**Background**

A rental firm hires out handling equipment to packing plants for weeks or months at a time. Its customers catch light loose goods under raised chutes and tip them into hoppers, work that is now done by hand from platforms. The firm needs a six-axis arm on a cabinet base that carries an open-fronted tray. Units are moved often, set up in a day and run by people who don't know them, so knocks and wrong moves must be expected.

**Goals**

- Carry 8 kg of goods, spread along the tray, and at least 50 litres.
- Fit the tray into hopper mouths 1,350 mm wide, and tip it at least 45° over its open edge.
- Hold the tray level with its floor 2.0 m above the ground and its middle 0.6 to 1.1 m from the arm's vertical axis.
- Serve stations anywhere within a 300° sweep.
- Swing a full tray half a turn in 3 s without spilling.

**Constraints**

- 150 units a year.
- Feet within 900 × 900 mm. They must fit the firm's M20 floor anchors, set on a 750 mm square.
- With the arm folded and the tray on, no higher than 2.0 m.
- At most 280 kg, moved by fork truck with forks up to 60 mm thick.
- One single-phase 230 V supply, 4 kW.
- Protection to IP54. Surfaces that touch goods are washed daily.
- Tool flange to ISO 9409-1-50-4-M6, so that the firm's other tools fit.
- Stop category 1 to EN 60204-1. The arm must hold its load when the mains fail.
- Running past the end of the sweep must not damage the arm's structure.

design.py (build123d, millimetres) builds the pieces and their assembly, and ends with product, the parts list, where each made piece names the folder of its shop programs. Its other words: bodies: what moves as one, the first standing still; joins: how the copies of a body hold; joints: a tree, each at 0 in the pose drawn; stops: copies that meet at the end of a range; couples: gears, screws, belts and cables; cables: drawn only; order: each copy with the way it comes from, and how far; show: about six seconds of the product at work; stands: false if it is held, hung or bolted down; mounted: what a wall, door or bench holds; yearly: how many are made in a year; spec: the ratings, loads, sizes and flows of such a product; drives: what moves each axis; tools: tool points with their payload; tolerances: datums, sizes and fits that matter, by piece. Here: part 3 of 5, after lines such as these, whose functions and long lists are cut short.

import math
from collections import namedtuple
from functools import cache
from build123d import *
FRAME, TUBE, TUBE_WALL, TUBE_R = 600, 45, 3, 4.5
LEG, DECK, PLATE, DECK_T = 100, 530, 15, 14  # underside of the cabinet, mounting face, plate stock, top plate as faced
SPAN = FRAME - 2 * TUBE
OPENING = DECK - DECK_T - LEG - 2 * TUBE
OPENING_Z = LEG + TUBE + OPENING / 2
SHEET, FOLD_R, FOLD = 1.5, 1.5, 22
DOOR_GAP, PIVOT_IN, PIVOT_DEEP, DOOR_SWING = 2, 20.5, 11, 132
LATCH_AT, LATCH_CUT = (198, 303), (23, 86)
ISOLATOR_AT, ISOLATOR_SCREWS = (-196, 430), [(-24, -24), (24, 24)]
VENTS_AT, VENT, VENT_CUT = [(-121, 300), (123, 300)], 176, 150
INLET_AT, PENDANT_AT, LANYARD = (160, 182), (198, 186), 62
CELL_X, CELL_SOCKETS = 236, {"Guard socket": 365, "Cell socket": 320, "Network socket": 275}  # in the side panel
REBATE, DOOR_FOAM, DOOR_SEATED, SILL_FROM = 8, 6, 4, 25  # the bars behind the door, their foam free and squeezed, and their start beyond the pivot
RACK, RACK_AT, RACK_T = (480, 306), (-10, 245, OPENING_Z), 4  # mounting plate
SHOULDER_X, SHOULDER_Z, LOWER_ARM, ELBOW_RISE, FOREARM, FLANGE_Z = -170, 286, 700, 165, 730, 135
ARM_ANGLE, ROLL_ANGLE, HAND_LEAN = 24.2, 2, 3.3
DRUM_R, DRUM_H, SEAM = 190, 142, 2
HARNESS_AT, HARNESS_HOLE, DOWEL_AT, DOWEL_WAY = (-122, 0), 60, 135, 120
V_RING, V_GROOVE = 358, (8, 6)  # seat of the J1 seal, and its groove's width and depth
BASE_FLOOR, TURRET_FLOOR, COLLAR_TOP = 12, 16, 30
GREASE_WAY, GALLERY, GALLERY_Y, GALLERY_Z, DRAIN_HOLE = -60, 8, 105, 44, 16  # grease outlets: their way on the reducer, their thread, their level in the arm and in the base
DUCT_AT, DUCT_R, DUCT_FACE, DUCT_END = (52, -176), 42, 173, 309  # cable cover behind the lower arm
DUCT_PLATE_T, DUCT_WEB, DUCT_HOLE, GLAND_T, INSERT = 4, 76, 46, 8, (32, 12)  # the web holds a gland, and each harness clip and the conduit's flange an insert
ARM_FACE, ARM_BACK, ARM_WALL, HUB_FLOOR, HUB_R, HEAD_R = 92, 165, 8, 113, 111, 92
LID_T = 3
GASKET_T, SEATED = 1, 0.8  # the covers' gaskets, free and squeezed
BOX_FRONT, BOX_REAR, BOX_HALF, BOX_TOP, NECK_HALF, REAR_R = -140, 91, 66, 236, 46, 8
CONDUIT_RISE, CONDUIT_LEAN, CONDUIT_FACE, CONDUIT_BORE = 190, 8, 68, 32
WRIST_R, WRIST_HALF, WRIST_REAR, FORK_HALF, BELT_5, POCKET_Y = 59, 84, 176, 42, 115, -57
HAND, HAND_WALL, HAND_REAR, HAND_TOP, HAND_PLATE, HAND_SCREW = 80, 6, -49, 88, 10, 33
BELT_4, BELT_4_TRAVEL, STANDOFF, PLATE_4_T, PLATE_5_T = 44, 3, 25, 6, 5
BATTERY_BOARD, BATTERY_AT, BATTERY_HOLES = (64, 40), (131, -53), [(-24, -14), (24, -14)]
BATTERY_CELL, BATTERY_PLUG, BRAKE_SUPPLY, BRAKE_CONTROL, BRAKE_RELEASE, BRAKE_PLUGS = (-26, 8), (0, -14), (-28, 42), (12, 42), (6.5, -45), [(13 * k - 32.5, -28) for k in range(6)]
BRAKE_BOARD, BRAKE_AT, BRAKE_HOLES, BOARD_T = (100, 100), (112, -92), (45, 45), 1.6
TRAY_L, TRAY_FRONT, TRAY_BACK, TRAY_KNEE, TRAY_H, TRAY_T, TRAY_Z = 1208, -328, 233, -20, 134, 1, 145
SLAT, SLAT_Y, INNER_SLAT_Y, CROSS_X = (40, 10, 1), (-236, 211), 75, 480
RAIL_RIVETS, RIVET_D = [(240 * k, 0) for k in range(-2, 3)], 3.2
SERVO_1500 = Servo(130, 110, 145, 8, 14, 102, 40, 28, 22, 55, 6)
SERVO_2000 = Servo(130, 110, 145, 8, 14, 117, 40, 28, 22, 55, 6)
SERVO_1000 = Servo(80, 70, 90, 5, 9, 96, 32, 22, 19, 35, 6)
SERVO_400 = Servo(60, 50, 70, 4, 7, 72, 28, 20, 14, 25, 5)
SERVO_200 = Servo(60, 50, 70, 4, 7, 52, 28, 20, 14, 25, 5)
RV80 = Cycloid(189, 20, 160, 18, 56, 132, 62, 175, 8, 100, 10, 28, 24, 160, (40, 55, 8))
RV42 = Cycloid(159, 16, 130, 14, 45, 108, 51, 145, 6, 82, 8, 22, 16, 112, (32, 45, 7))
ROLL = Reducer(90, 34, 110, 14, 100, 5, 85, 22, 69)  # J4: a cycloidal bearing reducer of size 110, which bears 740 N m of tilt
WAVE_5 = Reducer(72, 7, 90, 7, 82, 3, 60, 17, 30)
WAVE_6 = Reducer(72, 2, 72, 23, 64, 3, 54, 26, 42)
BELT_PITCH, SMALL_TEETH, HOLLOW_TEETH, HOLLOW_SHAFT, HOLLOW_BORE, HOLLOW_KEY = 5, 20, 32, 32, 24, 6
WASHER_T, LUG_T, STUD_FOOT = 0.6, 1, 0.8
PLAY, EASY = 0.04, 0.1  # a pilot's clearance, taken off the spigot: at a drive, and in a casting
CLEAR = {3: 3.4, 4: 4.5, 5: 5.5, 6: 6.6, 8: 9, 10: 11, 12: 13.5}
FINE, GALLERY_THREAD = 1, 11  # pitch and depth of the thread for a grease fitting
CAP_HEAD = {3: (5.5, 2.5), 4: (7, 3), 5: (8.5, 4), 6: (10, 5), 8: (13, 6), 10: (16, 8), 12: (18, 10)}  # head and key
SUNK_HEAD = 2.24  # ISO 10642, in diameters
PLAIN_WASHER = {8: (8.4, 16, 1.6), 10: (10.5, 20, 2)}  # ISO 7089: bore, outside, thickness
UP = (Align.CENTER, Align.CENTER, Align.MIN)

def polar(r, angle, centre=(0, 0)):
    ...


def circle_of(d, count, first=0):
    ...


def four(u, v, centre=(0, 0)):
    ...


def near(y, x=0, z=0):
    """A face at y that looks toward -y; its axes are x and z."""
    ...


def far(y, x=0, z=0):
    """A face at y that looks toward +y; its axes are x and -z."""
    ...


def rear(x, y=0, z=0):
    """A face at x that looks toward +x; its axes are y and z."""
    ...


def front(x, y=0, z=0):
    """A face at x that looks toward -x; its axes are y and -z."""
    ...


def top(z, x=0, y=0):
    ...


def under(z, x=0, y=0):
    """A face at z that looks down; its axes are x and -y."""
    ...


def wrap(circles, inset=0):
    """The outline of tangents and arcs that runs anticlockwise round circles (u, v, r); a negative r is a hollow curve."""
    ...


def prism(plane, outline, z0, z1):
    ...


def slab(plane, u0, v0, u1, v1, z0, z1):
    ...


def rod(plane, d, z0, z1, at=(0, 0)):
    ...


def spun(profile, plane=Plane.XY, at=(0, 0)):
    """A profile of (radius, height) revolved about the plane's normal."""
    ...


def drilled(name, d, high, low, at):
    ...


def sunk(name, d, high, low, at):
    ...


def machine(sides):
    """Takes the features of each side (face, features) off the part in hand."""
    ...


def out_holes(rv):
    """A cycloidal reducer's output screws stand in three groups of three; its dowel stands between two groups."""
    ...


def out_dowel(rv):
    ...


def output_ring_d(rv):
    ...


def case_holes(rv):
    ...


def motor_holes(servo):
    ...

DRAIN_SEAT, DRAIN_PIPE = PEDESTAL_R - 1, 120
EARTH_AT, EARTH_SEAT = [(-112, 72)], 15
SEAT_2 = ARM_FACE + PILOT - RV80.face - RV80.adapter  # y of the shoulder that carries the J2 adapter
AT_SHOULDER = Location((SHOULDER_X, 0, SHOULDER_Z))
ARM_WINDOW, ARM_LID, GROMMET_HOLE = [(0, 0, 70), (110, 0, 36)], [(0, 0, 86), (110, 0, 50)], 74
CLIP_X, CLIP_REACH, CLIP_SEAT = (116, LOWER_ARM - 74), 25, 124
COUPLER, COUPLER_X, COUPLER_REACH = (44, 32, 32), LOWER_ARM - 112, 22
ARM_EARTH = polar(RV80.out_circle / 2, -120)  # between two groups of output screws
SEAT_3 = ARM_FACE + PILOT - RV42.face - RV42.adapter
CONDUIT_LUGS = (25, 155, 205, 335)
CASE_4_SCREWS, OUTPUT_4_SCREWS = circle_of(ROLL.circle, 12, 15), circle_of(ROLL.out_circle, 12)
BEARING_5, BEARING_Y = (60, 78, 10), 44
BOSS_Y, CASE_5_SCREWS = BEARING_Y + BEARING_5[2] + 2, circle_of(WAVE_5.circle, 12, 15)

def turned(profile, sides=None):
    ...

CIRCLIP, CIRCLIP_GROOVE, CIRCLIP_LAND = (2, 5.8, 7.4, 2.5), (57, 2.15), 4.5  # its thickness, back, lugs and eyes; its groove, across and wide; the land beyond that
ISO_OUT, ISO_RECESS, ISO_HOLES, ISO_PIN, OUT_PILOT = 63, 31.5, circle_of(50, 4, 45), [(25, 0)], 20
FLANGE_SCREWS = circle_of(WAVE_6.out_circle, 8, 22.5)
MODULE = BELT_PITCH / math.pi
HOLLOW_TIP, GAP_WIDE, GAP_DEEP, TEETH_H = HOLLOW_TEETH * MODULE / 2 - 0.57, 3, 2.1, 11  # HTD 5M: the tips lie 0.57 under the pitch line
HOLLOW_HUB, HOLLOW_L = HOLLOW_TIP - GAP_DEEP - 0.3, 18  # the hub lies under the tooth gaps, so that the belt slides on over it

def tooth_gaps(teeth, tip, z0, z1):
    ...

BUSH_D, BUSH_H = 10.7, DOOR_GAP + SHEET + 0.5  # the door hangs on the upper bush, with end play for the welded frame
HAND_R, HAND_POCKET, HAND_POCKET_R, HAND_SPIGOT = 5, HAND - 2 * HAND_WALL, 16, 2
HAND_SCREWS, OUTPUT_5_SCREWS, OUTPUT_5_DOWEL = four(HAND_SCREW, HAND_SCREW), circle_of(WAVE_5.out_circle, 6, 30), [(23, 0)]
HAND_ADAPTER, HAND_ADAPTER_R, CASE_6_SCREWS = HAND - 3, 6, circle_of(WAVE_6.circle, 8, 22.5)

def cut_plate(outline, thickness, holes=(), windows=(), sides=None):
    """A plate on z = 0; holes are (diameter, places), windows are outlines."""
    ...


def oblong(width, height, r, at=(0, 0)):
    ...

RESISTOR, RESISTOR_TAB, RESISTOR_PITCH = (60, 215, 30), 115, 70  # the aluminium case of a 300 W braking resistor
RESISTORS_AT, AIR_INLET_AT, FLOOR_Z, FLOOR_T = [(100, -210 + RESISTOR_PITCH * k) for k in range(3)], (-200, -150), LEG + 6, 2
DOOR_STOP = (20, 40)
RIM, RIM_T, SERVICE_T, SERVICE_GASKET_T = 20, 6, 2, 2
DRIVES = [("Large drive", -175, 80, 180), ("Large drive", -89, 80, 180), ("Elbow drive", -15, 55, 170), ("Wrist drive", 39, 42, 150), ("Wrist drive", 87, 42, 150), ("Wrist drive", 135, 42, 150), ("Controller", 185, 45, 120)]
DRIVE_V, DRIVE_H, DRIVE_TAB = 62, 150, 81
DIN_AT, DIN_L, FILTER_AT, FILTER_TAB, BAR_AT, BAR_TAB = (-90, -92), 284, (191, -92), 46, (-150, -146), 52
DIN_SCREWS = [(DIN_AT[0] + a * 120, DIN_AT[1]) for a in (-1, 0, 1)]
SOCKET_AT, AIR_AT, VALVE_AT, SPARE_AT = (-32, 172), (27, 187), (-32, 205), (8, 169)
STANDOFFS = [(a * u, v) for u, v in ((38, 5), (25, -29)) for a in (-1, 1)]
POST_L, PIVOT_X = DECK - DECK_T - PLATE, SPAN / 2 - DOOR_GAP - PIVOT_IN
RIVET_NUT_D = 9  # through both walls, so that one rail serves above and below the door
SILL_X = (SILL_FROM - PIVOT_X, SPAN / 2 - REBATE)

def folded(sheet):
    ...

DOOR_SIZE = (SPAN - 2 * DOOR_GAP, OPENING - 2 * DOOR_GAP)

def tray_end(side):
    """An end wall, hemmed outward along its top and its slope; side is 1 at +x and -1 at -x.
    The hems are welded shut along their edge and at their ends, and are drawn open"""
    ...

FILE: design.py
def make_right_tray_end():
    return folded(tray_end(1))


def make_left_tray_end():
    return folded(tray_end(-1))


# ---------------------------------------------------------------- bought parts
def hexagon(plane, across, z0, z1, at=(0, 0)):
    return prism(plane, [polar(across / math.sqrt(3), 60 * k, at) for k in range(6)], z0, z1)


def bought(solids, less=(), sides=None):
    with BuildPart() as part:
        add(solids)
        if less:
            add(list(less), mode=Mode.SUBTRACT)
        machine(sides or {})
    return part.part


def make_cap_screw(d, length):
    head, key = CAP_HEAD[d]
    return bought([spun([(0, -length), (0.42 * d, -length), (d / 2, 0.08 * d - length), (d / 2, 0), (head / 2, 0), (head / 2, 0.9 * d), (head / 2 - 0.1 * d, d), (0, d)])], [hexagon(Plane.XY, key, 0.45 * d, d)])


def make_button_screw(d, length):
    head, high, key = {3: (5.7, 1.65, 2), 4: (7.6, 2.2, 2.5), 5: (9.5, 2.75, 3), 6: (10.5, 3.3, 4), 8: (14, 4.4, 5)}[d]
    crown = [(head / 2, 0), (head / 2, 0.15 * high), (0.45 * head, 0.4 * high), (0.6 * key, high), (0, high)]
    return bought([spun([(0, -length), (0.4 * d, -length), (d / 2, 0.1 * d - length), (d / 2, 0), *crown])], [hexagon(Plane.XY, key, 0.35 * high, high)])


def make_countersunk_screw(d, length):
    head = SUNK_HEAD * d / 2
    return bought([spun([(0, -length), (0.4 * d, -length), (d / 2, 0.1 * d - length), (d / 2, d / 2 - head), (head, 0), (0, 0)])], [hexagon(Plane.XY, 2 * d / 3, -0.42 * d, 0)])


def make_set_screw(d, length):
    return bought([spun([(0, -length), (0.38 * d, -length), (d / 2, 0.12 * d - length), (d / 2, 0), (0, 0)])], [hexagon(Plane.XY, d / 2, -d / 2, 0)])


def make_plug():
    return bought([spun([(0, -6), (3.5, -6), (4, -5.5), (4, 0), (7, 0), (7, 3.5), (6, 4.5), (0, 4.5)])], [hexagon(Plane.XY, 5, 1, 5)])


def make_dowel(d, length):
    return turned([(0, 0), (0.4 * d, 0), (d / 2, 0.1 * d), (d / 2, length - 0.1 * d), (0.4 * d, length), (0, length)])


DIAMOND_SLIP = 0.04


def make_diamond_pin(d, length):
    """Its head is a slip fit and bears only toward x, so that its distance from the round pin or the pilot needn't fit."""
    shank = length / 2 - 1
    with BuildPart() as pin:
        add(make_dowel(d, length))
        add(rod(Plane.XY, d + 2, shank, length).cut(rod(Plane.XY, d - DIAMOND_SLIP, shank, length)), mode=Mode.SUBTRACT)
        for way_ in (-1, 1):
            relief = [(-d, d), (-0.49 * d, 0.12 * d), (0, 0.4 * d), (0.49 * d, 0.12 * d), (d, d)]
            add(prism(Plane.XY, [(u, way_ * v) for u, v in relief], shank, length), mode=Mode.SUBTRACT)
    return pin.part


def make_blind_rivet():
    """Closed end, as set."""
    r, wall = RIVET_D / 2, SLAT[2]
    return turned([(0, -wall - 3.5), (r, -wall - 3.5), (r + 0.6, -wall - 0.8), (r + 0.6, -wall), (r + 0.05, -wall), (r + 0.05, 0), (2 * r, 0), (1.2 * r, 1), (0, 1.1)])


def make_v_ring():
    """Stretched onto its seat; its lip is drawn 0.2 into the base's rim."""
    r, deep = V_RING / 2, V_GROOVE[1]
    return turned([(r - 0.2, 0), (r + 1.5, 0), (r + 5.8, -SEAM - 0.2), (r + 6.5, -SEAM + 0.6), (r + 2.6, 0.8), (r + 3.5, 1.5), (r + 3.5, deep), (r - 0.2, deep)])


def make_o_ring(inside, cord):
    with BuildPart() as ring:
        Torus((inside + cord) / 2, cord / 2)
    return ring.part


def make_lip_seal(shaft, outside, wide):
    a, b = shaft / 2, outside / 2 + 0.12  # its rubber rim is sold oversize
    return turned([(b, 0), (b, wide), (b - 1.5, wide), (b - 1.5, 1.5), (a + 2.5, 1.5), (a + 2, wide - 1), (a + 0.8, wide - 1), (a - 0.2, wide - 2.5), (a + 1, 0)])


def make_nut(d, across, high):
    return bought([hexagon(Plane.XY, across, 0, high)], [rod(Plane.XY, d, 0, high)])


def make_washer(d):
    inside, outside, thick = PLAIN_WASHER[d]
    return cut_plate(Wire.make_circle(outside / 2), thick, [(inside, [(0, 0)])])


def make_weld_stud():
    return turned([(0, 0), (3.25, 0), (3.25, STUD_FOOT), (2.5, STUD_FOOT), (2.5, 9.5), (2, 10), (0, 10)])


def make_rivet_nut():
    """As set, with its reduced head flush."""
    r = RIVET_NUT_D / 2 + 0.02
    return turned([(3, 0), (r, 0), (r, -TUBE_WALL), (r + 1, -TUBE_WALL), (r + 1, -TUBE_WALL - 1.2), (r, -TUBE_WALL - 1.6), (r, -12), (3, -12)])


def make_grease_nipple():
    return bought([hexagon(Plane.XY, 7, 0, 3), spun([(0, -5.5), (3, -5.5), (3, 3), (2.2, 4.5), (3.25, 7), (2.2, 9.5), (0, 9.5)])])


GREASE_PIPE = 125  # it brings the nipple out past the motor's stator


def make_grease_pipe():
    return bought([rod(Plane.XY, 6, -6, 0), rod(Plane.XY, 8, 0, GREASE_PIPE), hexagon(Plane.XY, 10, GREASE_PIPE - 12, GREASE_PIPE)], [rod(Plane.XY, 2.5, -6, GREASE_PIPE), rod(Plane.XY, 6, GREASE_PIPE - 8, GREASE_PIPE)])


def make_drain_pipe():
    """Its thread is tapered, and drawn parallel"""
    return bought([rod(Plane.XY, GALLERY, -8, 0), rod(Plane.XY, 10, 0, DRAIN_PIPE), hexagon(Plane.XY, 12, DRAIN_PIPE - 6, DRAIN_PIPE)],
                  [rod(Plane.XY, 5, -8, DRAIN_PIPE), rod(Plane.XY, GALLERY, DRAIN_PIPE - GALLERY_THREAD, DRAIN_PIPE)])


def make_grease_plug():
    """Its thread is tapered and seals, and is drawn parallel"""
    return make_set_screw(GALLERY, 8)


def make_blanking_plug():
    return turned([(0, -LID_T - 2), (1.9, -LID_T - 2), (2.6, -LID_T - 0.05), (2.25, -LID_T - 0.05), (2.25, 0), (3.2, 0), (3, 0.8), (0, 1)])


def make_hex_pillar():
    return bought([hexagon(Plane.XY, 7, 0, STANDOFF), rod(Plane.XY, 4, -6, 0)], [rod(Plane.XY, 4, STANDOFF - 9, STANDOFF)])


def make_clinch_pillar():
    return turned([(1.5, 0), (2.1, 0), (2.1, 10), (1.5, 10)])


# AC servo: z = 0 is the flange, and the shaft points along +z
def servo_plugs(s):
    """Where the power and the encoder cable leave, and which way."""
    back = -s.stator - s.brake - s.encoder
    if s.frame == 60:
        return [((0, a * 9, back - 10), (0, 0, -1)) for a in (-1, 1)]
    return [((s.frame / 2 + 10, 0, -s.stator - 4), (0, 0, -1)), ((0.36 * s.frame + 12, 0, back + s.encoder / 2), (1, 0, 0))]


def key_on(shaft, wide, z0, z1, play=0):
    """A parallel key to DIN 6885, h9 wide; with play, the hub's keyway, D10."""
    return slab(Plane.XY, 0, -wide / 2 - play, shaft / 2 + 0.4 * wide + 2 * play, wide / 2 + play, z0, z1)


def make_servo_stator(s):
    half, flute = s.frame / 2, CAP_HEAD[s.screw][0] / 2 + 1
    with BuildPart() as stator:
        with BuildSketch():
            RectangleRounded(s.frame, s.frame, round(0.14 * s.frame))
        extrude(amount=-s.stator)
        Cylinder((s.spigot - PLAY) / 2, 3, align=UP)
        for u, v in motor_holes(s):
            out = (u * 2, v * 2)
            add(prism(Plane.XY, wrap([(u, v, flute), (*out, 0.3 * s.frame)]), -s.stator, -s.flange), mode=Mode.SUBTRACT)
            add(rod(Plane.XY, CLEAR[s.screw], -s.flange, 0, (u, v)), mode=Mode.SUBTRACT)
        add([rod(Plane.XY, s.shaft + 3.1, -s.stator, 3), rod(Plane.XY, half + 1, 8 - s.stator, -s.flange - 4)], mode=Mode.SUBTRACT)
        if s.frame > 60:
            add([slab(Plane.XY, half - 1, -11, half + 17, 11, 6 - s.stator, 28 - s.stator), rod(Plane.XY, 14, -s.stator - 4, 7 - s.stator, (half + 10, 0))])
    return stator.part


def make_servo_rotor(s):
    tail, core, screw = -s.stator - s.brake - 6, s.frame / 4, 6 if s.frame > 60 else 4
    neck = s.shaft / 2 + 1.5
    profile = [(0, tail), (neck, tail), (neck, 8.1 - s.stator), (core, 8.1 - s.stator), (core, -s.flange - 4.1), (neck, -s.flange - 4.1), (neck, 3), (s.shaft / 2, 3), (s.shaft / 2, s.reach - 0.5), (s.shaft / 2 - 0.5, s.reach), (0, s.reach)]
    return bought([spun(profile), key_on(s.shaft, s.key, 0.36 * s.reach, s.reach - 2)], [rod(Plane.XY, screw, s.reach - 2.8 * screw, s.reach)])


def make_servo_brake(s):
    z0, z1, r, neck = -s.stator - s.brake, -s.stator, 0.45 * s.frame, s.shaft / 2 + 1.55
    return turned([(neck, z0), (r - 2, z0), (r, z0 + 2), (r, z1), (neck, z1)])

def make_servo_encoder(s):
    z1, r = -s.stator - s.brake, 0.36 * s.frame
    z0 = z1 - s.encoder
    plugs = [rod(Plane(Vector(at), z_dir=way), 13 if s.frame > 60 else 11, -14, 0) for at, way in servo_plugs(s)[s.frame > 60:]]
    return bought([spun([(0, z0), (r - 3, z0), (r, z0 + 3), (r, z1), (0, z1)]), *plugs], [rod(Plane.XY, s.shaft + 3.1, z1 - 7, z1)])


# Two-stage cycloidal reducer: z = 0 is the back of its flange, and the output looks along +z
def make_cycloid_case(rv):
    body, r, out = (rv.body - PLAY) / 2, rv.flange / 2, rv.out / 2 + 0.05
    groove = [(body, -9.5), (rv.body / 2 - 2, -9.5), (rv.body / 2 - 2, -6), (body, -6)]
    bearings = [(out, rv.front), (out, rv.front - 16), (out - 7, rv.front - 16), (out - 7, 14 - rv.rear), (out, 14 - rv.rear), (out, -rv.rear)]
    profile = [(body - 1, -rv.rear), (body, 1 - rv.rear), *groove, (body, 0), (r, 0), (r, rv.thick), (body, rv.thick), (body, rv.front - 1), (body - 1, rv.front), *bearings]
    return turned(profile, {"flange": (top(rv.thick), [drilled("case screws", CLEAR[rv.screw], 0, -rv.thick, case_holes(rv))])})


def make_cycloid_output(rv):
    out, way, ring = (rv.out - PLAY) / 2, rv.seal[0] / 2 + 1, output_ring_d(rv) / 2
    groove = [(ring + 2.4, rv.face), (ring + 2.4, rv.face - 1.6), (ring - 0.4, rv.face - 1.6), (ring - 0.4, rv.face)]
    profile = [(way, 1 - rv.rear), (out, 1 - rv.rear), (out, 13.95 - rv.rear), (out - 7, 13.95 - rv.rear), (out - 7, rv.front - 15.95), (out, rv.front - 15.95), (out, rv.face - 0.5), (out - 0.5, rv.face), *groove, (way - 4, rv.face), (way - 4, 14), (way, 14)]
    return turned(profile, {"face": (top(rv.face), [drilled("output screws", rv.out_screw, 0, -2 * rv.out_screw, out_holes(rv)), drilled("dowel", 8, 0, -10, out_dowel(rv))])})


def input_end(rv):
    return {RV80: 44, RV42: 35}[rv]


def make_cycloid_input(rv, s):
    face = -rv.adapter - rv.boss
    tip, land, stem = face + s.reach, rv.seal[0] / 2, rv.seal[0] / 2 - 4
    profile = [(s.shaft / 2, face + 5), (land - 1, face + 5), (land, face + 7), (land, 10), (stem - 3, 13), (stem - 3, input_end(rv) - 12), (stem, input_end(rv) - 12), (stem, input_end(rv)), (3.3, input_end(rv)), (3.3, tip), (s.shaft / 2, tip)]
    return bought([spun(profile)], [key_on(s.shaft, s.key, face, tip, 0.02)])


# Wrist reducers with their own output bearings: z = 0 is the seat of the case, and the output looks along +z
CASE_4_SINK, PULLEY_4 = 5, -ROLL.rear - 5


def make_j4_case():
    w, body, out, shaft = ROLL, (ROLL.body - PLAY) / 2, ROLL.out / 2 + 0.05, HOLLOW_SHAFT / 2 + 0.05
    profile = [(shaft, -w.rear), (body - 1, -w.rear), (body, 1 - w.rear), (body, 0), (w.flange / 2, 0), (w.flange / 2, w.thick), (out, w.thick), (out, 6), (36.05, 6), (36.05, 9 - w.rear), (shaft, 9 - w.rear)]
    return turned(profile, {"flange": (top(w.thick), [sunk("counterbores", 9, 0, -CASE_4_SINK, CASE_4_SCREWS), drilled("case screws", CLEAR[w.screw], 0, -w.thick, CASE_4_SCREWS)]),
                            "rear": (top(-w.rear), [drilled("pillars", 4, 8, 0, STANDOFFS)])})


def make_j4_output():
    w, out, shaft = ROLL, (ROLL.out - PLAY) / 2, HOLLOW_SHAFT / 2 + 0.05
    profile = [(shaft, w.face), (shaft, 9.05 - w.rear), (36, 9.05 - w.rear), (36, 6.05), (out, 6.05), (out, w.face - 0.5), (out - 0.5, w.face)]
    return turned(profile, {"face": (top(w.face), [drilled("output screws", 6, 0, -12.5, OUTPUT_4_SCREWS)])})


def make_j4_input():
    r, end = (HOLLOW_SHAFT - 0.02) / 2, PULLEY_4 - HOLLOW_L
    shoulder = [(r, PULLEY_4), (r + 3, PULLEY_4), (r + 3, -ROLL.rear - 1), (r, -ROLL.rear - 1)]
    shaft = spun([(0, end), (r - 0.5, end), (r, end + 0.5), *shoulder, (r, ROLL.face - 4), (0, ROLL.face - 4)])
    return bought([shaft, key_on(HOLLOW_SHAFT, HOLLOW_KEY - 0.02, end + 1, PULLEY_4 - 1)], [rod(Plane.XY, HOLLOW_BORE, end, ROLL.face)])


def make_j5_spline():
    w, body, out = WAVE_5, (WAVE_5.body - PLAY) / 2, WAVE_5.out / 2 + 0.05
    profile = [(8.05, -w.rear), (w.flange / 2, -w.rear), (w.flange / 2, 0), (body, 0), (body, 13), (body - 1, 14), (out, 14), (out, 8), (25.1, 8), (25.1, -3), (8.05, -3)]
    return turned(profile, {"flange": (top(0), [drilled("case screws", CLEAR[3], 0, -w.thick, CASE_5_SCREWS)])})


def make_j5_flexspline():
    w, out, pilot = WAVE_5, WAVE_5.out / 2, (OUT_PILOT - PLAY) / 2
    profile = [(0, w.face + 3), (0, 8.05), (24, 8.05), (24, -2), (25, -2), (25, 8.05), (out, 8.05), (out, w.face), (pilot, w.face), (pilot, w.face + 2.5), (pilot - 0.5, w.face + 3)]
    return turned(profile, {"face": (top(w.face), [drilled("output screws", 5, 0, -7.5, OUTPUT_5_SCREWS), drilled("dowel", 8, 0, -7, OUTPUT_5_DOWEL)])})


def make_j5_generator():
    s = SERVO_200
    return bought([spun([(0, -25), (s.shaft / 2, -25), (s.shaft / 2, -8.5), (8, -8.5), (8, -2.9), (23.9, -1.5), (23.9, 5), (8, 7.9), (0, 7.9)]), key_on(s.shaft, s.key, -23, -10)])


def make_j6_spline():
    w, out, pilot = WAVE_6, WAVE_6.out / 2 + 0.05, (SERVO_200.spigot - PLAY) / 2
    profile = [(21, -w.rear), (pilot, -w.rear), (pilot, 0), (w.body / 2, 0), (w.body / 2, w.thick - 1), (w.body / 2 - 1, w.thick), (out, w.thick), (out, 17), (25.1, 17), (25.1, 2), (21, 2)]
    return turned(profile, {"flange": (top(w.thick), [sunk("counterbores", 6, 0, -4, CASE_6_SCREWS), drilled("case screws", CLEAR[3], 0, -w.thick, CASE_6_SCREWS)])})


def make_j6_flexspline():
    w, out = WAVE_6, WAVE_6.out / 2
    profile = [(OUT_PILOT / 2, w.face), (OUT_PILOT / 2, 17.05), (24, 17.05), (24, 3), (25, 3), (25, 17.05), (out, 17.05), (out, w.face)]
    return turned(profile, {"face": (top(w.face), [drilled("output screws", 4, 0, -7, FLANGE_SCREWS)])})


def make_j6_generator():
    s, tip = SERVO_200, SERVO_200.reach - HAND_PLATE - HAND_SPIGOT
    return bought([spun([(s.shaft / 2, -5), (13, -5), (13, 3), (23.9, 3), (23.9, 11), (13, 12), (12, tip + 3), (2.25, tip + 3), (2.25, tip), (s.shaft / 2, tip)])], [key_on(s.shaft, s.key, -6, tip, 0.02)])


SMALL_TIP, PULLEY_SCREW = SMALL_TEETH * MODULE / 2 - 0.57, 14.3


def make_motor_pulley(rim=18):
    """Only the motor's pulley has flanges; the belt slides sideways onto the other."""
    s = SERVO_200
    profile = [(s.shaft / 2, 0), (rim, 0), (rim, 1), (SMALL_TIP, 1), (SMALL_TIP, 11), (rim, 11), (rim, 12), (13, 12), (13, 16.6), (s.shaft / 2, 16.6)]
    return bought([spun(profile)], [*tooth_gaps(SMALL_TEETH, SMALL_TIP, 1, 11), key_on(s.shaft, s.key, 0, 17, 0.02), rod(front(0, 0, PULLEY_SCREW), 3, 6, 14)])


def make_plain_pulley():
    return make_motor_pulley(rim=SMALL_TIP - GAP_DEEP - 0.1)


def make_belt(first, second, apart):
    """HTD 5M, 9 wide; its teeth are left out"""
    wheels = [(0, 0, first), (apart, 0, second)]
    return cut_plate(wrap(wheels, -1.7), 9, windows=[wrap(wheels)])


def make_bearing_ring(outer):
    a, b, wide = BEARING_5[0] / 2, BEARING_5[1] / 2, BEARING_5[2]
    race = (a + b) / 2
    if outer:
        return turned([(race + 2, 0), (b - 0.3, 0), (b, 0.3), (b, wide - 0.3), (b - 0.3, wide), (race + 2, wide), (race + 2, wide - 3), (race + 3, wide - 4), (race + 3, 4), (race + 2, 3)])
    return turned([(a + 0.3, 0), (race + 1.95, 0), (race + 1.95, 3), (race + 2.95, 4.05), (race + 2.95, wide - 4.05), (race + 1.95, wide - 3), (race + 1.95, wide), (a + 0.3, wide), (a, wide - 0.3), (a, 0.3)])


def make_circlip():
    thick, back, lug, eye = CIRCLIP
    r, ends = CIRCLIP_GROOVE[0] / 2, (-13, 13)
    with BuildPart() as clip:
        with BuildSketch():
            with Locations((-back / 4, 0)):
                Circle(r + 3 * back / 4)
            with Locations(*(polar(r + lug / 3, a) for a in ends)):
                Circle(2 * lug / 3)
            Circle(r, mode=Mode.SUBTRACT)
            Rectangle(2 * r, lug, align=(Align.MIN, Align.CENTER), mode=Mode.SUBTRACT)
            with Locations(*(polar(r + lug / 2, a) for a in ends)):
                Circle(eye / 2, mode=Mode.SUBTRACT)
        extrude(amount=thick)
    return clip.part


CONDUIT_BEND_Y, CONDUIT_R, SPOUT_R = 176, CONDUIT_RISE / 2, GROMMET_HOLE / 2 - 7


def make_conduit():
    """Corrugated conduit in a half loop about z = CONDUIT_R, from a flange on the elbow box to a spout on the J3 axis. The plugs of the harness pass it one by one."""
    root, rib, inner = 19, 23, CONDUIT_BORE / 2
    bend = Axis((0, CONDUIT_BEND_Y, CONDUIT_R), (1, 0, 0))
    upper = far(0, 0, CONDUIT_RISE)
    ring = lambda r: Face(Wire.make_circle(r, far(CONDUIT_BEND_Y)), [Wire.make_circle(inner, far(CONDUIT_BEND_Y))])
    wave = lambda y: [(root, y - 4), (rib, y - 2.5), (rib, y + 2.5), (root, y + 4)]
    with BuildPart() as conduit:
        add(Solid.revolve(ring(root), 180, bend))
        add([spun([(root - 1, CONDUIT_BEND_Y - 4.5), *wave(CONDUIT_BEND_Y)[1:3], (root - 1, CONDUIT_BEND_Y + 4.5)], far(0)).rotate(bend, 9 * k) for k in range(1, 20)])
        ribs = [p for y in range(CONDUIT_FACE + 26, CONDUIT_BEND_Y, 15) for p in wave(y)]
        add(spun([(inner, CONDUIT_FACE - 5), (inner + 1.9, CONDUIT_FACE - 5), (inner + 1.9, CONDUIT_FACE), (rib, CONDUIT_FACE), (rib, CONDUIT_FACE + 18), (root, CONDUIT_FACE + 19), *ribs, (root, CONDUIT_BEND_Y), (inner, CONDUIT_BEND_Y)], upper))
        add(spun([(inner + 6, ARM_BACK - 2), (SPOUT_R - 1, ARM_BACK - 2), (SPOUT_R, ARM_BACK - 1), (SPOUT_R, CONDUIT_BEND_Y), (inner, CONDUIT_BEND_Y), (inner, ARM_BACK + 6)], far(0)))
        add(upper.offset(CONDUIT_FACE) * cut_plate(Wire.make_circle(38), 4, [(CLEAR[4], [polar(32, a) for a in CONDUIT_LUGS]), (2 * inner, [(0, 0)])]))
    return conduit.part


def make_grommet():
    """Slit on one side; the slit is drawn shut"""
    r, lip, sleeve = GROMMET_HOLE / 2, DUCT_FACE - ARM_BACK + 0.6, DUCT_FACE - ARM_BACK + DUCT_PLATE_T + 1
    way = SPOUT_R + 0.3
    return turned([(way, 2), (way - 0.6, 1), (way, 0), (way, -2), (r + 0.7, -2), (r + 0.7, 0), (r, 0), (r, LID_T), (r + 4, LID_T), (r + 3, LID_T + 2), (r - 2, LID_T + 2), (r - 0.5, lip), (r - 1.5, lip), (r - 5, LID_T + 1), (r - 5, sleeve), (way, sleeve)])


# Where each cable lies in the harness, and its diameter
RING_LANES, CORE_LANES = circle_of(20, 6), four(2.8, 2.8)
LANES = {"J1 power": ((-13.2, 8), 9), "J1 encoder": ((-12.5, -7.5), 4.5), "J2 power": ((13.2, 8), 9), "J2 encoder": ((12.5, -7.5), 4.5),
         "J3 power": (RING_LANES[0], 7), "J3 encoder": (RING_LANES[1], 4.5), "J4 power": (RING_LANES[2], 5), "J4 encoder": (RING_LANES[3], 4.5),
         "J5 power": (CORE_LANES[0], 4.5), "J5 encoder": (CORE_LANES[1], 4.5), "J6 power": (CORE_LANES[2], 4.5), "J6 encoder": (CORE_LANES[3], 4.5),
         "signals": (RING_LANES[4], 5), "air": (RING_LANES[5], 6), "arm earth": ((0, 11), 3.5)}


EARTH_LANE = ((0, 18), 4.3)
ARM_LANES = [row for name, row in LANES.items() if name[:2] not in ("J1", "J2")]  # those that cross J2; the last ends in its hub


def make_harness_gland(hole, up, lanes):
    """A slit rubber plug, 0.6 tight in its hole, which closes it on the cables; it is pushed in upward (1) or downward (-1). Their holes are drawn 0.1 wide"""
    r = hole / 2
    profile = [(0, -2), (r + 2, -2), (r + 2, 0), (r + 0.3, 0), (r + 0.3, GLAND_T - 2), (r - 1, GLAND_T), (0, GLAND_T)]
    return bought([spun([(u, up * z) for u, z in profile])], [rod(Plane.XY, d + 0.1, -GLAND_T, GLAND_T, at) for at, d in lanes])


def make_clip_insert():
    """A slit rubber block, 0.6 tight in its clip or in the conduit's flange, which grips each cable, so that no twist passes it. Their holes are drawn 0.1 wide"""
    d, long = INSERT
    return bought([rod(Plane.XY, d + 0.6, -long / 2, long / 2)], [rod(Plane.XY, size + 0.1, -long, long, at) for at, size in ARM_LANES[:-1]])


def make_bundle_gland(hole, bundle):
    """A slit rubber plug that grips a bundle, so that its twist doesn't reach the motor's plugs."""
    r = hole / 2 + 0.3
    return turned([(bundle / 2, 0), (r, 0), (r, 4), (r - 1, 5.5), (bundle / 2, 5.5)])


def make_harness_connector():
    """A frame of keyed plugs and sockets, one pair for each cable and the air tube; they are drawn mated"""
    long, wide, high = COUPLER
    foot = prism(Plane.XY, oblong(12, 2 * COUPLER_REACH + 11, 5), 0, 2)
    seam = slab(Plane.XY, -0.5, -wide, 0.5, wide, high - 1, high)
    return bought([prism(rear(0), oblong(wide, high, 3, (0, high / 2)), -long / 2, long / 2), foot], [seam, *(rod(Plane.XY, CLEAR[5], 0, 2, (0, a * COUPLER_REACH)) for a in (-1, 1))])


def make_harness_clip():
    """A P-clip; the origin is under its screw."""
    (d, long), hoop = INSERT, rear(0, -CLIP_REACH, COUPLER[2] / 2)
    return bought([rod(hoop, d + 2.5, -long / 2, long / 2), slab(Plane.XY, -long / 2, -CLIP_REACH, long / 2, 6, 0, 2)], [rod(hoop, d, -long, long), rod(Plane.XY, CLEAR[5], 0, 2)])


def make_toothed_washer():
    teeth = [polar(5 if k % 4 < 2 else 3.9, 9 * k) for k in range(40)]
    return cut_plate(Wire.make_polygon(teeth), WASHER_T, [(5.3, [(0, 0)])])


# Panel gear: z = 0 is the outside of the panel, and +z points out of it
def make_filter_grille():
    half, cut = VENT / 2, VENT_CUT / 2 - 0.2
    with BuildPart() as grille:
        with BuildSketch():
            RectangleRounded(VENT, VENT, 7)
        extrude(amount=11)
        chamfer(grille.edges().group_by(Axis.Z)[-1], 2)
        add(prism(Plane.XY, oblong(2 * cut, 2 * cut, 3), -14, 0))
        add(slab(Plane.XY, 3 - cut, 3 - cut, cut - 3, cut - 3, -12, 2), mode=Mode.SUBTRACT)
        add(rod(Plane.XY, 116, -14, -11), mode=Mode.SUBTRACT)
        for k in range(-6, 7):  # louvres
            v = 12.5 * k - 2
            add(prism(rear(0), [(v - 3, 12), (v + 4.5, 12), (v + 8.5, 5), (v + 3, 5)], 4 - half, half - 4), mode=Mode.SUBTRACT)
            if abs(k) < 6:
                add(slab(Plane.XY, 4 - cut, v + 4, cut - 4, v + 8, 1, 6), mode=Mode.SUBTRACT)
        for way in (-1, 1):  # barbs
            add(prism(rear(0), [(way * cut, -SHEET - 0.05), (way * (cut + 0.8), -SHEET - 0.05), (way * cut, -7)], -15, 15))
    return grille.part


def make_fan():
    blade = slab(Plane.XY.rotated((35, 0, 0)), 20, -14, 55, 14, -0.8, 0.8).moved(Pos(0, 0, -30))
    with BuildPart() as fan:
        add(prism(Plane.XY, oblong(120, 120, 6), -52, -14))
        add(rod(Plane.XY, 116, -50, -14), mode=Mode.SUBTRACT)
        for inside in (26, 34, 42, 50):  # finger guard
            add(spun([(inside, -53), (inside + 6, -53), (inside + 6, -49), (inside, -49)]), mode=Mode.SUBTRACT)
        add([rod(Plane.XY, 48, -52, -18), slab(Plane.XY, -59, -2, 59, 2, -52, -50), slab(Plane.XY, -2, -59, 2, 59, -52, -50)])
        add([blade.rotate(Axis.Z, 72 * k) for k in range(5)])
    return fan.part


def make_isolator_plate():
    with BuildPart() as plate:
        with BuildSketch():
            RectangleRounded(74, 74, 7)
        extrude(amount=16)
        fillet(plate.edges().group_by(Axis.Z)[-1], 2)
        add(spun([(28, 15), (32, 15), (31, 27), (28, 27)]))
        add(rod(Plane.XY, 9.1, 0, 16), mode=Mode.SUBTRACT)
        machine({"front": (top(16), [sunk("recesses", 8, 15, -6, ISOLATOR_SCREWS), drilled("screws", CLEAR[4], 0, -16, ISOLATOR_SCREWS)])})
    return plate.part


def make_isolator_knob():
    with BuildPart() as knob:
        add(prism(Plane.XY, wrap([(0, 20, 6), (0, -29, 8)]), 27.5, 45))
        fillet(knob.edges().group_by(Axis.Z)[-1], 4)
        add(prism(Plane.XY, four(3, 3), -14, 0))
        add(spun([(0, 0), (4.5, 0), (4.5, 16.05), (27.5, 16.05), (27.5, 26), (25, 29), (0, 30)]))
    return knob.part


def make_isolator():
    return bought([slab(Plane.XY, -30, -30, 30, 30, -16, -SHEET), slab(Plane.XY, -24, -22, 24, 22, -62, -16)], [rod(Plane.XY, 14.1, -16, 0), *(rod(Plane.XY, 4, -12, 0, at) for at in ISOLATOR_SCREWS)])


def make_isolator_rotor():
    return bought([rod(Plane.XY, 14, -15.95, -SHEET - 0.5)], [prism(Plane.XY, four(3.04, 3.04), -15, 0)])


def make_door_seal():
    """Foam on the rebate, at its free thickness, from the hinge end round to the door stop."""
    side, edge, end = SPAN / 2, OPENING / 2, DOOR_STOP[1] / 2
    return cut_plate(Wire.make_polygon([(SILL_X[0], edge), (SILL_X[0], edge - REBATE), (side - REBATE, edge - REBATE), (side - REBATE, end), (side, end), (side, edge)]), DOOR_FOAM)


def make_hinge_seal():
    """Foam round the hinge end of the door, which swings inward and so can have no rebate."""
    wide, high = DOOR_SIZE
    pivot, end = far(0, PIVOT_X, PIVOT_DEEP), PIVOT_X - SILL_FROM - 4
    strip = slab(Plane.XY, end, -high / 2 - 3, wide / 2 + 3, high / 2 + 3, PIVOT_DEEP - 3, PIVOT_DEEP + 3)
    ends = slab(Plane.XY, end, -high / 2 - 3, end + 4, high / 2 + 3, PIVOT_DEEP, FOLD - DOOR_FOAM + DOOR_SEATED)
    return bought([strip, ends, rod(pivot, BUSH_D + 4, -high / 2 - 3, high / 2 + 3)], [prism(Plane.XY, four(wide / 2, high / 2), 0, FOLD), rod(pivot, BUSH_D, -OPENING, OPENING)])


def make_button_body():
    return turned([(0, -52), (9, -52), (10, -20), (11, -19), (11, 0), (15, 0), (15, 9), (14, 10), (0, 10)])


def make_button_cap():
    return turned([(0, 10), (14, 10), (14, 16), (12, 18), (0, 18.5)])


def make_turn_switch():
    return bought([make_button_body(), prism(Plane.XY, oblong(6, 24, 2), 9, 24)])


def make_lamp():
    return turned([(0, -45), (9, -45), (10, -20), (11, -19), (11, 0), (14, 0), (14, 9), (12, 13), (0, 14)])


def make_stop_body():
    return turned([(0, -52), (9, -52), (10, -20), (11, -19), (11, 0), (14.5, 0), (14.5, 6), (11, 10), (11, 26), (0, 26)])


def make_mushroom():
    return turned([(0, 26), (14, 26), (20, 30), (20, 42), (17, 45), (0, 47)])


def make_inlet():
    return bought([spun([(0, -20), (10, -20), (10, 0), (15, 0), (15, 14), (17, 14), (17, 22), (15, 24), (11, 24), (11, 6), (0, 6)]), hexagon(Plane.XY, 32, 0, 7).cut(rod(Plane.XY, 24, 0, 7))])


def make_inlet_cap():
    """It hangs by the eye on its rim, which is the origin."""
    cup = rear(0, 0, -20)
    return bought([rod(cup, 32, -6, 6), rod(cup, 6, -1.5, 1.5, (0, 17))], [rod(cup, 28, -6, 4)])


def make_bulkhead(d, outside, high, hole):
    """A fitting through a sheet, with a thread d behind it; a union for a tube is open right through."""
    mouth = [(hole / 2, high), (hole / 2, -4), (hole / 3, -4), (hole / 3, -13)] if hole else [(0, high), (0, -13)]
    return turned([(d / 2, -13), (d / 2, 0), (outside / 2, 0), (outside / 2, 3), (d / 2 + 0.5, 3.5), (d / 2 + 0.5, high - 1), (d / 2 - 0.5, high), *mouth])


LATCH_SPINDLE, LATCH_DEEP = -19, TUBE + 0.8


def make_latch_case():
    w, h = (s / 2 - 0.1 for s in LATCH_CUT)
    barbs = [prism(rear(0), [(a * h, -SHEET - 0.05), (a * (h + 0.7), -SHEET - 0.05), (a * h, -8)], -6, 6) for a in (-1, 1)]
    shell = [prism(Plane.XY, oblong(28, 93, 2), 0, 2.5), prism(Plane.XY, oblong(2 * w, 2 * h, 2), -18, 0), rod(Plane.XY, 18, 0.2 - LATCH_DEEP, -17, (0, LATCH_SPINDLE)), *barbs]
    return bought(shell, [prism(Plane.XY, oblong(18, 52, 2, (0, 14)), 1.5, 3).cut(prism(Plane.XY, oblong(16, 50, 1.5, (0, 14)), 1, 4)), rod(Plane.XY, 10.1, -LATCH_DEEP, 3, (0, LATCH_SPINDLE)), rod(Plane.XY, 14.1, -3, 3, (0, LATCH_SPINDLE))])


def make_latch_spindle():
    return bought([spun([(0, -LATCH_DEEP), (5, -LATCH_DEEP), (5, -2.95), (7, -2.95), (7, 2), (0, 2)]), slab(Plane.XY, -3.4, -3.4, 3.4, 3.4, -LATCH_DEEP - 2.8, -LATCH_DEEP)],
                  [slab(Plane.XY, -1.2, -4.5, 1.2, 4.5, -2, 3), rod(Plane.XY, 4, -LATCH_DEEP - 3, 8 - LATCH_DEEP)])


def make_latch_cam():
    return cut_plate(wrap([(0, 0, 9), (62, 0, 7)]), 3, windows=[Wire.make_polygon(four(3.45, 3.45))])


# Cabinet gear: z = 0 is the mounting plate
def make_drive(kind):
    wide, deep = next(row[2:] for row in DRIVES if row[0] == kind)
    w, h = wide / 2, DRIVE_H / 2
    plugs = [slab(Plane.XY, u - 8, v - 9, u + 8, v + 9, deep, deep + 10) for v in (-52, -26, 0, 26, 52) for u in (-6, 12)]
    fins = [slab(Plane.XY, w - 4 - 5 * k, -h, w - 1.5 - 5 * k, h, 8, 0.6 * deep) for k in range(round(wide / 16))]
    return bought([slab(Plane.XY, -w, -h, w, h, 0, deep), slab(Plane.XY, -w, -DRIVE_TAB - 6, w, DRIVE_TAB + 6, 0, 2), *plugs], [*fins, *(rod(Plane.XY, CLEAR[4], 0, 2, (0, a * DRIVE_TAB)) for a in (-1, 1))])


def make_din_rail():
    """Top-hat rail to EN 60715, 35 x 7.5."""
    half = [(13.5, 0), (13.5, 6.5), (17.5, 6.5), (17.5, 7.5), (12.5, 7.5), (12.5, 1)]
    return bought([prism(rear(0), [*half, *((-u, v) for u, v in half[::-1])], -DIN_L / 2, DIN_L / 2)], [rod(Plane.XY, CLEAR[4], 0, 1, (u - DIN_AT[0], 0)) for u, v in DIN_SCREWS])


RAIL_GEAR = [("Fuse block", -208, 42, 56, 45), ("Control breaker", -176.5, 18, 85, 70), ("Breaker", -148, 36, 85, 70), ("Contactor", -106, 45, 78, 85), ("Contactor", -60, 45, 78, 85), ("Safety relay", -25, 23, 100, 110), ("Power supply", 9, 42, 100, 110), ("Control fuses", 40, 18, 70, 50)]


def make_rail_gear(kind):
    wide, high, deep = next(row[2:] for row in RAIL_GEAR if row[0] == kind)
    h = high / 2
    half = [(17.5, 7.5), (17.5, 6.5), (16.8, 6.5), (18.5, 3), (h, 3), (h, 0.72 * deep), (0.55 * h, 0.72 * deep), (0.55 * h, deep)]
    screws = [rod(Plane.XY, 5, 0.72 * deep - 3, deep, (wide * k / 3.4, a * 0.78 * h)) for k in (-1, 0, 1) for a in (-1, 1)]
    return bought([prism(rear(0), [*half, *((-u, v) for u, v in half[::-1])], -wide / 2, wide / 2)], screws)


def make_tabbed_box(wide, long, deep, tab, hole=CLEAR[4]):
    return bought([slab(Plane.XY, -wide / 2, -long / 2, wide / 2, long / 2, 0, deep), slab(Plane.XY, -wide / 2, -tab - 6, wide / 2, tab + 6, 0, 2)], [rod(Plane.XY, hole, 0, 2, (0, a * tab)) for a in (-1, 1)])


def make_cable_lug():
    return bought([prism(Plane.XY, wrap([(0, 0, 5), (14, 0, 2.5)]), 0, LUG_T), rod(rear(0, 0, 2.6), 5, 9, 17)], [rod(Plane.XY, 5.3, 0, LUG_T)])


# ---------------------------------------------------------------- where each link stands
ON_DECK = Pos(0, 0, DECK)
ON_TURRET = Pos(0, 0, DECK + DRUM_H + SEAM)
ON_SHOULDER = ON_TURRET * AT_SHOULDER
ON_ARM = ON_SHOULDER * Rot(0, -ARM_ANGLE, 0)
ON_ELBOW = Pos((ON_ARM * Pos(LOWER_ARM, 0, 0)).position)
ON_WRIST = ON_ELBOW * Pos(-FOREARM, 0, ELBOW_RISE) * Rot(-ROLL_ANGLE, 0, 0)
ON_HAND = ON_WRIST * Rot(0, -HAND_LEAN, 0)
ON_TRAY = ON_HAND * Pos(0, 0, TRAY_Z)
HERE, FLIP = Location(), Rot(180, 0, 0)
UPWARD, DOWNWARD, BY_DOOR, BY_SIDE = (0, 0, 1), (0, 0, -1), (0, -520, 0), (-560, 0, 0)


def face(frame, plane, turn=0):
    return frame * Location(plane) * Rot(0, 0, turn)


def spots(frame, points, z=0):
    return [frame * Pos(u, v, z) for u, v in points]


def point(frame, *at):
    return (frame * Pos(*at)).position if at else frame.position


def way(frame, *along):
    return point(frame, *(along or UPWARD)) - frame.position


def numbers(vector, digits=3):
    return [round(v, digits) + 0.0 for v in vector]


# Each drive's frame has its z along the output.
J1 = face(ON_TURRET, under(-RV80.adapter))
J2_Y, J3_Y = SEAT_2 + RV80.adapter, SEAT_3 + RV42.adapter
J2, J2_OUT = face(ON_SHOULDER, far(J2_Y)), face(ON_ARM, far(J2_Y), 180)
J3, J3_OUT = face(ON_ELBOW, far(J3_Y)), face(ON_ARM, far(J3_Y, LOWER_ARM))
J4, J4_OUT = face(ON_ELBOW, front(BOX_FRONT, 0, ELBOW_RISE)), face(ON_WRIST, front(FOREARM + BOX_FRONT))
J5, J5_OUT = face(ON_WRIST, far(POCKET_Y)), face(ON_HAND, far(POCKET_Y))
J6 = ON_HAND * Pos(0, 0, HAND_TOP + HAND_PLATE)
MOTOR_1 = J1 * Rot(0, 0, 180) * Pos(0, 0, -RV80.adapter - RV80.boss)
MOTOR_2 = J2 * Rot(0, 0, 60) * Pos(0, 0, -RV80.adapter - RV80.boss)
MOTOR_3 = J3 * Rot(0, 0, -90) * Pos(0, 0, -RV42.adapter - RV42.boss)
PLATE_4 = J4 * Pos(0, 0, -ROLL.rear - STANDOFF - PLATE_4_T)
MOTOR_4 = PLATE_4 * Pos(0, BELT_4, 0) * Rot(0, 0, 90)
MOTOR_5 = face(ON_WRIST, near(POCKET_Y, BELT_5))
MOTOR_6 = J6 * Pos(0, 0, -HAND_PLATE - HAND_SPIGOT) * Rot(0, 0, 90)
ON_RACK = face(HERE, near(RACK_AT[1], RACK_AT[0], RACK_AT[2]))
ON_PANEL = face(HERE, rear(FRAME / 2))
ON_DOOR = face(HERE, near(-FRAME / 2))
ON_SERVICE = face(HERE, front(-FRAME / 2, 0, OPENING_Z))
ON_PLATE = face(ON_ELBOW, rear(BOX_REAR + SEATED + LID_T))
DOOR_STUD, FRAME_STUD = face(HERE, far(SHEET - FRAME / 2, -195, 200)), face(HERE, front(FRAME / 2 - SHEET, 110, 185), 180)
SERVICE_STUD, BASE_SCREW = ON_SERVICE * Pos(-150, 100, -SERVICE_T) * FLIP, ON_DECK * Pos(*EARTH_AT[0], EARTH_SEAT) * Rot(0, 0, -102)
ARM_SCREW = face(ON_ARM, far(HUB_FLOOR)) * Pos(*ARM_EARTH) * Rot(0, 0, 56)
CAP_EYE = ON_PANEL * Pos(INLET_AT[0], INLET_AT[1] - LANYARD, 18)
CELL_PORTS = {name: face(HERE, far(FRAME / 2, CELL_X, z)) for name, z in CELL_SOCKETS.items()}

# ---------------------------------------------------------------- harness
# A corner is (body, place, bend radius); a station is (body, place, direction).
def run(*corners_):
    """Stations along straight lengths joined by bends."""
    ways = [(b[1] - a[1]).normalized() for a, b in zip(corners_, corners_[1:])]
    row = [(*corners_[0][:2], ways[0])]
    for (body, at, r), before, after in zip(corners_[1:], ways, ways[1:]):
        half = math.acos(min(before.dot(after), 1)) / 2
        crown = [(body, at + (after - before).normalized() * r * (1 / math.cos(half) - 1), (before + after).normalized())] if half > 0.4 else []
        row += [(body, at - before * r * math.tan(half), before), *crown, (body, at + after * r * math.tan(half), after)]
    return row + [(*corners_[-1][:2], ways[-1])]


def corner(body, frame, x, y, z, r=0):
    return (body, point(frame, x, y, z), r)


def lane(trunk, u, v):
    """One cable's stations, at (u, v) from the middle of a bundle that starts upward."""
    off, row, before = Vector(u, v, 0), [], Vector(UPWARD)
    for body, at, along in trunk:
        off -= (before + along) * (off.dot(along) / (1 + before.dot(along)))
        row.append((body, at + off, along))
        before = along
    return row


def across(trunk, at):
    """The frame of the lanes, at a place on a straight length of a bundle."""
    k = min(range(len(trunk) - 1), key=lambda k: (trunk[k][1] - at).length + (trunk[k + 1][1] - at).length - (trunk[k + 1][1] - trunk[k][1]).length)
    return Location(Plane(at, x_dir=lane(trunk, 1, 0)[k][1] - trunk[k][1], z_dir=trunk[k][2]))


def cable(d, finish, stations):
    kept = [b for a, b in zip([None, *stations], stations) if a is None or (b[1] - a[1]).length > 2]
    return {"d": d, "finish": finish, "through": [[body, numbers(at, 2), numbers(along)] for body, at, along in kept]}


def tail(row, d, lead, plug, *through, reach=None):
    """On from a lane's end: straight for lead, round the places given, and into a plug."""
    (body, at, along), (holder, mouth, out), r = row[-1], plug, BEND * d
    return row + run((body, at, 0), (body, at + along * lead, r), *((b, p, own or r) for b, p, own in through), (holder, mouth + out * (reach or r + 2), r), (holder, mouth, 0))


def socket(body, frame, at, out=UPWARD):
    return (body, point(frame, *at), way(frame, *out))


BEND, TRUNK_R, LOOP_BEND, LOOP_LOW, LOOP_TURN = 3.1, 32, 50, 28, 110
# Across J2 the cables lie loose for 580 mm, from the duct's gland to the clip in the arm. Both are closed with J2 at mid range, so they twist by 150 degrees a metre each way; they are rated for 180.
# From the arm's head on they are robot torsion cables, rated for 360 degrees a metre. An insert in the conduit's flange, closed at mid range too, keeps the twist of J3 from that of J4 and from the plugs in the elbow.
TWIST_R, TWIST_STRAIGHT, RUN_Y = 60, 30, CLIP_SEAT + COUPLER[2] / 2
DUCT_Y = RUN_Y + 2 * TWIST_R + TWIST_STRAIGHT
LOOP_R, TURRET_LANES = -HARNESS_AT[0], COLLAR_TOP + 3


def rolling_loop():
    """Round the J1 pedestal and back. The U runs between the guide's two walls, springs its runs against its floor and the turret's underside, and rolls half as far as the turret turns.
    Here the power cables are single cores of 3 mm, laced with the rest in a sliding sleeve; they are drawn sheathed"""
    def spot(body, arc, z, forward, rise):
        turn = Rot(0, 0, math.degrees(arc / LOOP_R))
        return (body, point(turn, -LOOP_R, 0, DECK + z), way(turn, 0, -forward, rise).normalized())

    r, u, low, high, end = TRUNK_R, LOOP_BEND, LOOP_LOW, LOOP_LOW + 2 * LOOP_BEND, math.radians(LOOP_TURN) * LOOP_R
    quarter = [(math.sin(t), math.cos(t)) for t in (0, math.pi / 4, math.pi / 2)]
    level = [r + (end - r) * k / 4 for k in (1, 2, 3)]
    return [("frame", Vector(*HARNESS_AT, DECK - 30), Vector(UPWARD)), *(spot("frame", r * (1 - c), low - r + r * s, s, c) for s, c in quarter), *(spot("frame", a, low, 1, 0) for a in level),
            *(spot("frame", end + u * s, low + u - u * c, c, s) for s, c in quarter), *(spot("turret", end + u * c, low + u + u * s, -s, c) for s, c in quarter[1:]),
            *(spot("turret", a, high, -1, 0) for a in level[::-1]), *(spot("turret", r * (1 - s), high + r - r * c, -c, s) for s, c in quarter), ("turret", point(ON_TURRET, *HARNESS_AT, TURRET_LANES), Vector(UPWARD))]


def lengths(d, finish, stations):
    """A cable that runs up the lower arm is parted at the connector in its head."""
    for k, (a, b) in enumerate(zip(stations, stations[1:])):
        if a[0] == b[0] == "arm" and (b[1] - a[1]).length > LOWER_ARM / 2:
            first, second = (("arm", a[1] + a[2] * (COUPLER_X + side * COUPLER[0] / 2 - TWIST_R), a[2]) for side in (-1, 1))
            return [cable(d, finish, [*stations[:k + 1], first]), cable(d, finish, [second, *stations[k + 1:]])]
    return [cable(d, finish, stations)]


ON_LOOP = ON_ELBOW * Rot(0, CONDUIT_LEAN, 0)
DUCT_X, DUCT_Z = SHOULDER_X + DUCT_AT[0], SHOULDER_Z + DUCT_AT[1]
TO_TURRET = rolling_loop()

TO_ELBOW = TO_TURRET + run(
    TO_TURRET[-1], corner("turret", ON_TURRET, *HARNESS_AT, DUCT_Z, TRUNK_R), corner("turret", ON_TURRET, DUCT_X, 50, DUCT_Z, 2 * TWIST_R), corner("turret", ON_TURRET, DUCT_X, DUCT_Y, DUCT_Z, TWIST_R),
    corner("turret", ON_SHOULDER, 0, DUCT_Y, 0, TWIST_R), corner("arm", ON_ARM, 0, RUN_Y, 0, TWIST_R), corner("arm", ON_ARM, LOWER_ARM, RUN_Y, 0, TRUNK_R),
    *(corner("elbow", ON_LOOP, 0, CONDUIT_BEND_Y + CONDUIT_R, z, CONDUIT_R) for z in (0, CONDUIT_RISE)), corner("elbow", ON_LOOP, 0, BOX_HALF - 8, CONDUIT_RISE))
TO_WRIST = TO_ELBOW + run(
    TO_ELBOW[-1], corner("elbow", ON_LOOP, 0, 0, CONDUIT_RISE, 25), corner("elbow", ON_ELBOW, -35, 0, ELBOW_RISE, 40), corner("forearm", ON_WRIST, BELT_5 + 41, 0, 0, 20), corner("forearm", ON_WRIST, BELT_5 + 41, 40, 0))
*AXIS_DRIVES, CONTROLLER = DRIVES


def drive_plug(row, k, across=0):
    """From below, on the left: mains, motor, brake pair, encoder, fieldbus; on the right (5 to 9): braking resistor, a spare, safe torque off, 24 V for the logic and a spare."""
    name, u, wide, deep = row
    return socket("frame", ON_RACK, (u - 6 + 18 * (k // 5) + across, DRIVE_V + 26 * (k % 5 - 2), deep + 10))


def riser(source, row, d):
    """From a plug in the cabinet to the start of a lane."""
    (body, mouth, out), at, r = source, row[0][1], BEND * d
    first = mouth + out * (mouth.Y - at.Y if out.Y else 200)
    return run((body, mouth, 0), (body, first, r), (body, at - Vector(0, 0, 30), r), row[0]) + row


def motor_leads(axis, body, frame, s, trunk, power, encoder):
    """Power with brake pair, and encoder: each is (lead, places on the way)."""
    plugs = [socket(body, frame, at, out) for at, out in servo_plugs(s)]
    lanes = LANES[f"J{axis} power"], LANES[f"J{axis} encoder"]
    return [length for (at, d), (lead, through), plug, k, finish in zip(lanes, (power, encoder), plugs, (1, 3), ("#e06a10 rubber", "#1f8a45 rubber"))
            for length in lengths(d, finish, tail(riser(drive_plug(AXIS_DRIVES[axis - 1], k), lane(trunk, *at), d), d, lead, plug, *through))]


def places(body, frame, *points):
    return [corner(body, frame, *p) for p in points]


def through_stub(y, x):
    """A turn and a half round the J5 axis, which winds up like a clock spring as the hand tilts; then through the stub's gland into the hand."""
    spiral = places("forearm", ON_WRIST, (92, y, 42), (-42, y, 42, 40), (-42, y, -40, 40), (36, y, -40, 36)) + places("hand", ON_WRIST, (36, y, 30, 33), (-32, y, 30, 15.5), (-32, y, 0), (x, y, 0))
    return spiral + places("hand", ON_WRIST, (x, 28.5, 0)) + places("hand", ON_HAND, (x, 28.5, -40))


harness = [
    *motor_leads(1, "turret", MOTOR_1, SERVO_1500, TO_TURRET, (127, []), (51, places("turret", ON_TURRET, (-112, -16, 180)))),
    *motor_leads(2, "turret", MOTOR_2, SERVO_2000, TO_TURRET, (25, places("turret", ON_SHOULDER, (67, -40, -117), (67, -170, -117))),
                 (15, places("turret", ON_SHOULDER, (40, -45, -114), (40, -190, -114)))),
    *motor_leads(3, "elbow", MOTOR_3, SERVO_1000, TO_ELBOW, (96, places("elbow", ON_ELBOW, (44, -28, 50), (44, -117.7, 50))),
                 (90, places("elbow", ON_ELBOW, (27, -30, 60), (27, -110, 60)))),
    *motor_leads(4, "elbow", MOTOR_4, SERVO_400, TO_ELBOW, (49, places("elbow", ON_ELBOW, (72, 9, 165))), (67, places("elbow", ON_ELBOW, (71, -9, 165)))),
    *motor_leads(5, "forearm", MOTOR_5, SERVO_200, TO_WRIST, (37, []), (37, [])),
    *motor_leads(6, "hand", MOTOR_6, SERVO_200, TO_WRIST, (28, through_stub(68, -2.4)), (33, through_stub(73, 2.4))),
    *lengths(5, "grey rubber", tail(riser(drive_plug(CONTROLLER, 3), lane(TO_ELBOW, *LANES["signals"][0]), 5), 5, 90, socket("elbow", ON_PLATE, (*SOCKET_AT, -13), DOWNWARD))),
    *lengths(6, "#3d8fd6 plastic", tail(riser(socket("frame", HERE, (*AIR_INLET_AT, FLOOR_Z + 13)), lane(TO_ELBOW, *LANES["air"][0]), 6), 6, 31, socket("elbow", ON_PLATE, (*AIR_AT, -13), DOWNWARD), reach=10)),
    cable(3, "red rubber", tail([socket("turret", ON_TURRET, (BATTERY_AT[0] + BATTERY_PLUG[0], BATTERY_AT[1] + BATTERY_PLUG[1], TURRET_FLOOR + STANDOFF + BOARD_T))], 3, 162, socket("turret", MOTOR_1, (0, 20, -170), DOWNWARD))),
]


def wire(d, finish, a, b, *through, depth=218):
    """In the cabinet: leads come out of the mounting plate's gear to the depth given, and cross there."""
    ends = [("frame", at + out * (at.Y - RACK_AT[1] + depth if out.Y < -0.5 else reach[0] if reach else 40), BEND * d) for body, at, out, *reach in (a, b)]
    return cable(d, finish, run((*a[:2], 0), ends[0], *(("frame", Vector(p), BEND * d) for p in through), ends[1], (*b[:2], 0)))


def terminal(gear, k, side):
    name, u, wide, high, deep = RAIL_GEAR[gear]
    return socket("frame", ON_RACK, (u + wide * k / 3.4, DIN_AT[1] + side * 0.39 * high, 0.72 * deep - 3))


def behind(at, deep, u=0, v=0):
    return socket("frame", ON_PANEL, (at[0] + u, at[1] + v, -deep), DOWNWARD)


def on_filter(k, side):
    return socket("frame", ON_RACK, (FILTER_AT[0] + 12 * k, FILTER_AT[1] + 28 * side, 40))


def on_brake_board(at):
    return socket("frame", ON_RACK, (BRAKE_AT[0] + at[0], BRAKE_AT[1] + at[1], 10 - RACK_T + BOARD_T))


def earth_way(k):
    return socket("frame", ON_RACK, (BAR_AT[0] + 13 * (k - 3), BAR_AT[1], 12))


def bond(k, body, seat, *through, depth):
    """An earth wire from the bar to a lug, with the slack that its door or panel needs."""
    (holder, start, out), r = earth_way(k), BEND * 4.3
    return cable(4.3, EARTH, run((holder, start, 0), (holder, start + out * depth, r), *(("frame", Vector(p), r) for p in through), corner(body, seat, 36, 0, 40, r), corner(body, seat, 36, 0, 3.4, r), corner(body, seat, 17, 0, 3.4)))


def base_bond():
    """Up through the cabinet's gland to the lug in the base."""
    (u, v), d = EARTH_LANE
    (holder, start, out), r, x, y = earth_way(2), BEND * d, HARNESS_AT[0] + u, HARNESS_AT[1] + v
    up = [corner("frame", ON_DECK, x, y, z, r) for z in (-60, EARTH_SEAT + 2.6)]
    return cable(d, EARTH, run((holder, start, 0), (holder, Vector(start.X, y, start.Z), r), *up, corner("frame", BASE_SCREW, 17, 0, 2.6)))


def arm_bond():
    """With the harness as far as the J2 hub, and there to the lower arm's lug."""
    at, d = LANES["arm earth"]
    row = riser(earth_way(6), lane(TO_ELBOW, *at), d)
    row = row[:[body for body, *_ in row].index("arm") + 1]
    (body, start, along), lug = row[-1], point(ARM_SCREW, 17, 0, 2.6)
    return cable(d, EARTH, row + run((body, start, 0), (body, start + along * (lug - start).dot(along), BEND * d), (body, lug, 0)))


def lead_in(d, name, to, depth=190, beside=0):
    """From a socket in the side panel, past the edge of the mounting plate."""
    return wire(d, SIGNAL, socket("frame", CELL_PORTS[name], (0, beside, -13), DOWNWARD), to, depth=depth)


def on_resistor(k, u):
    return socket("frame", HERE, (RESISTORS_AT[k][0] + u, RESISTORS_AT[k][1], FLOOR_Z + FLOOR_T + RESISTOR[2]))
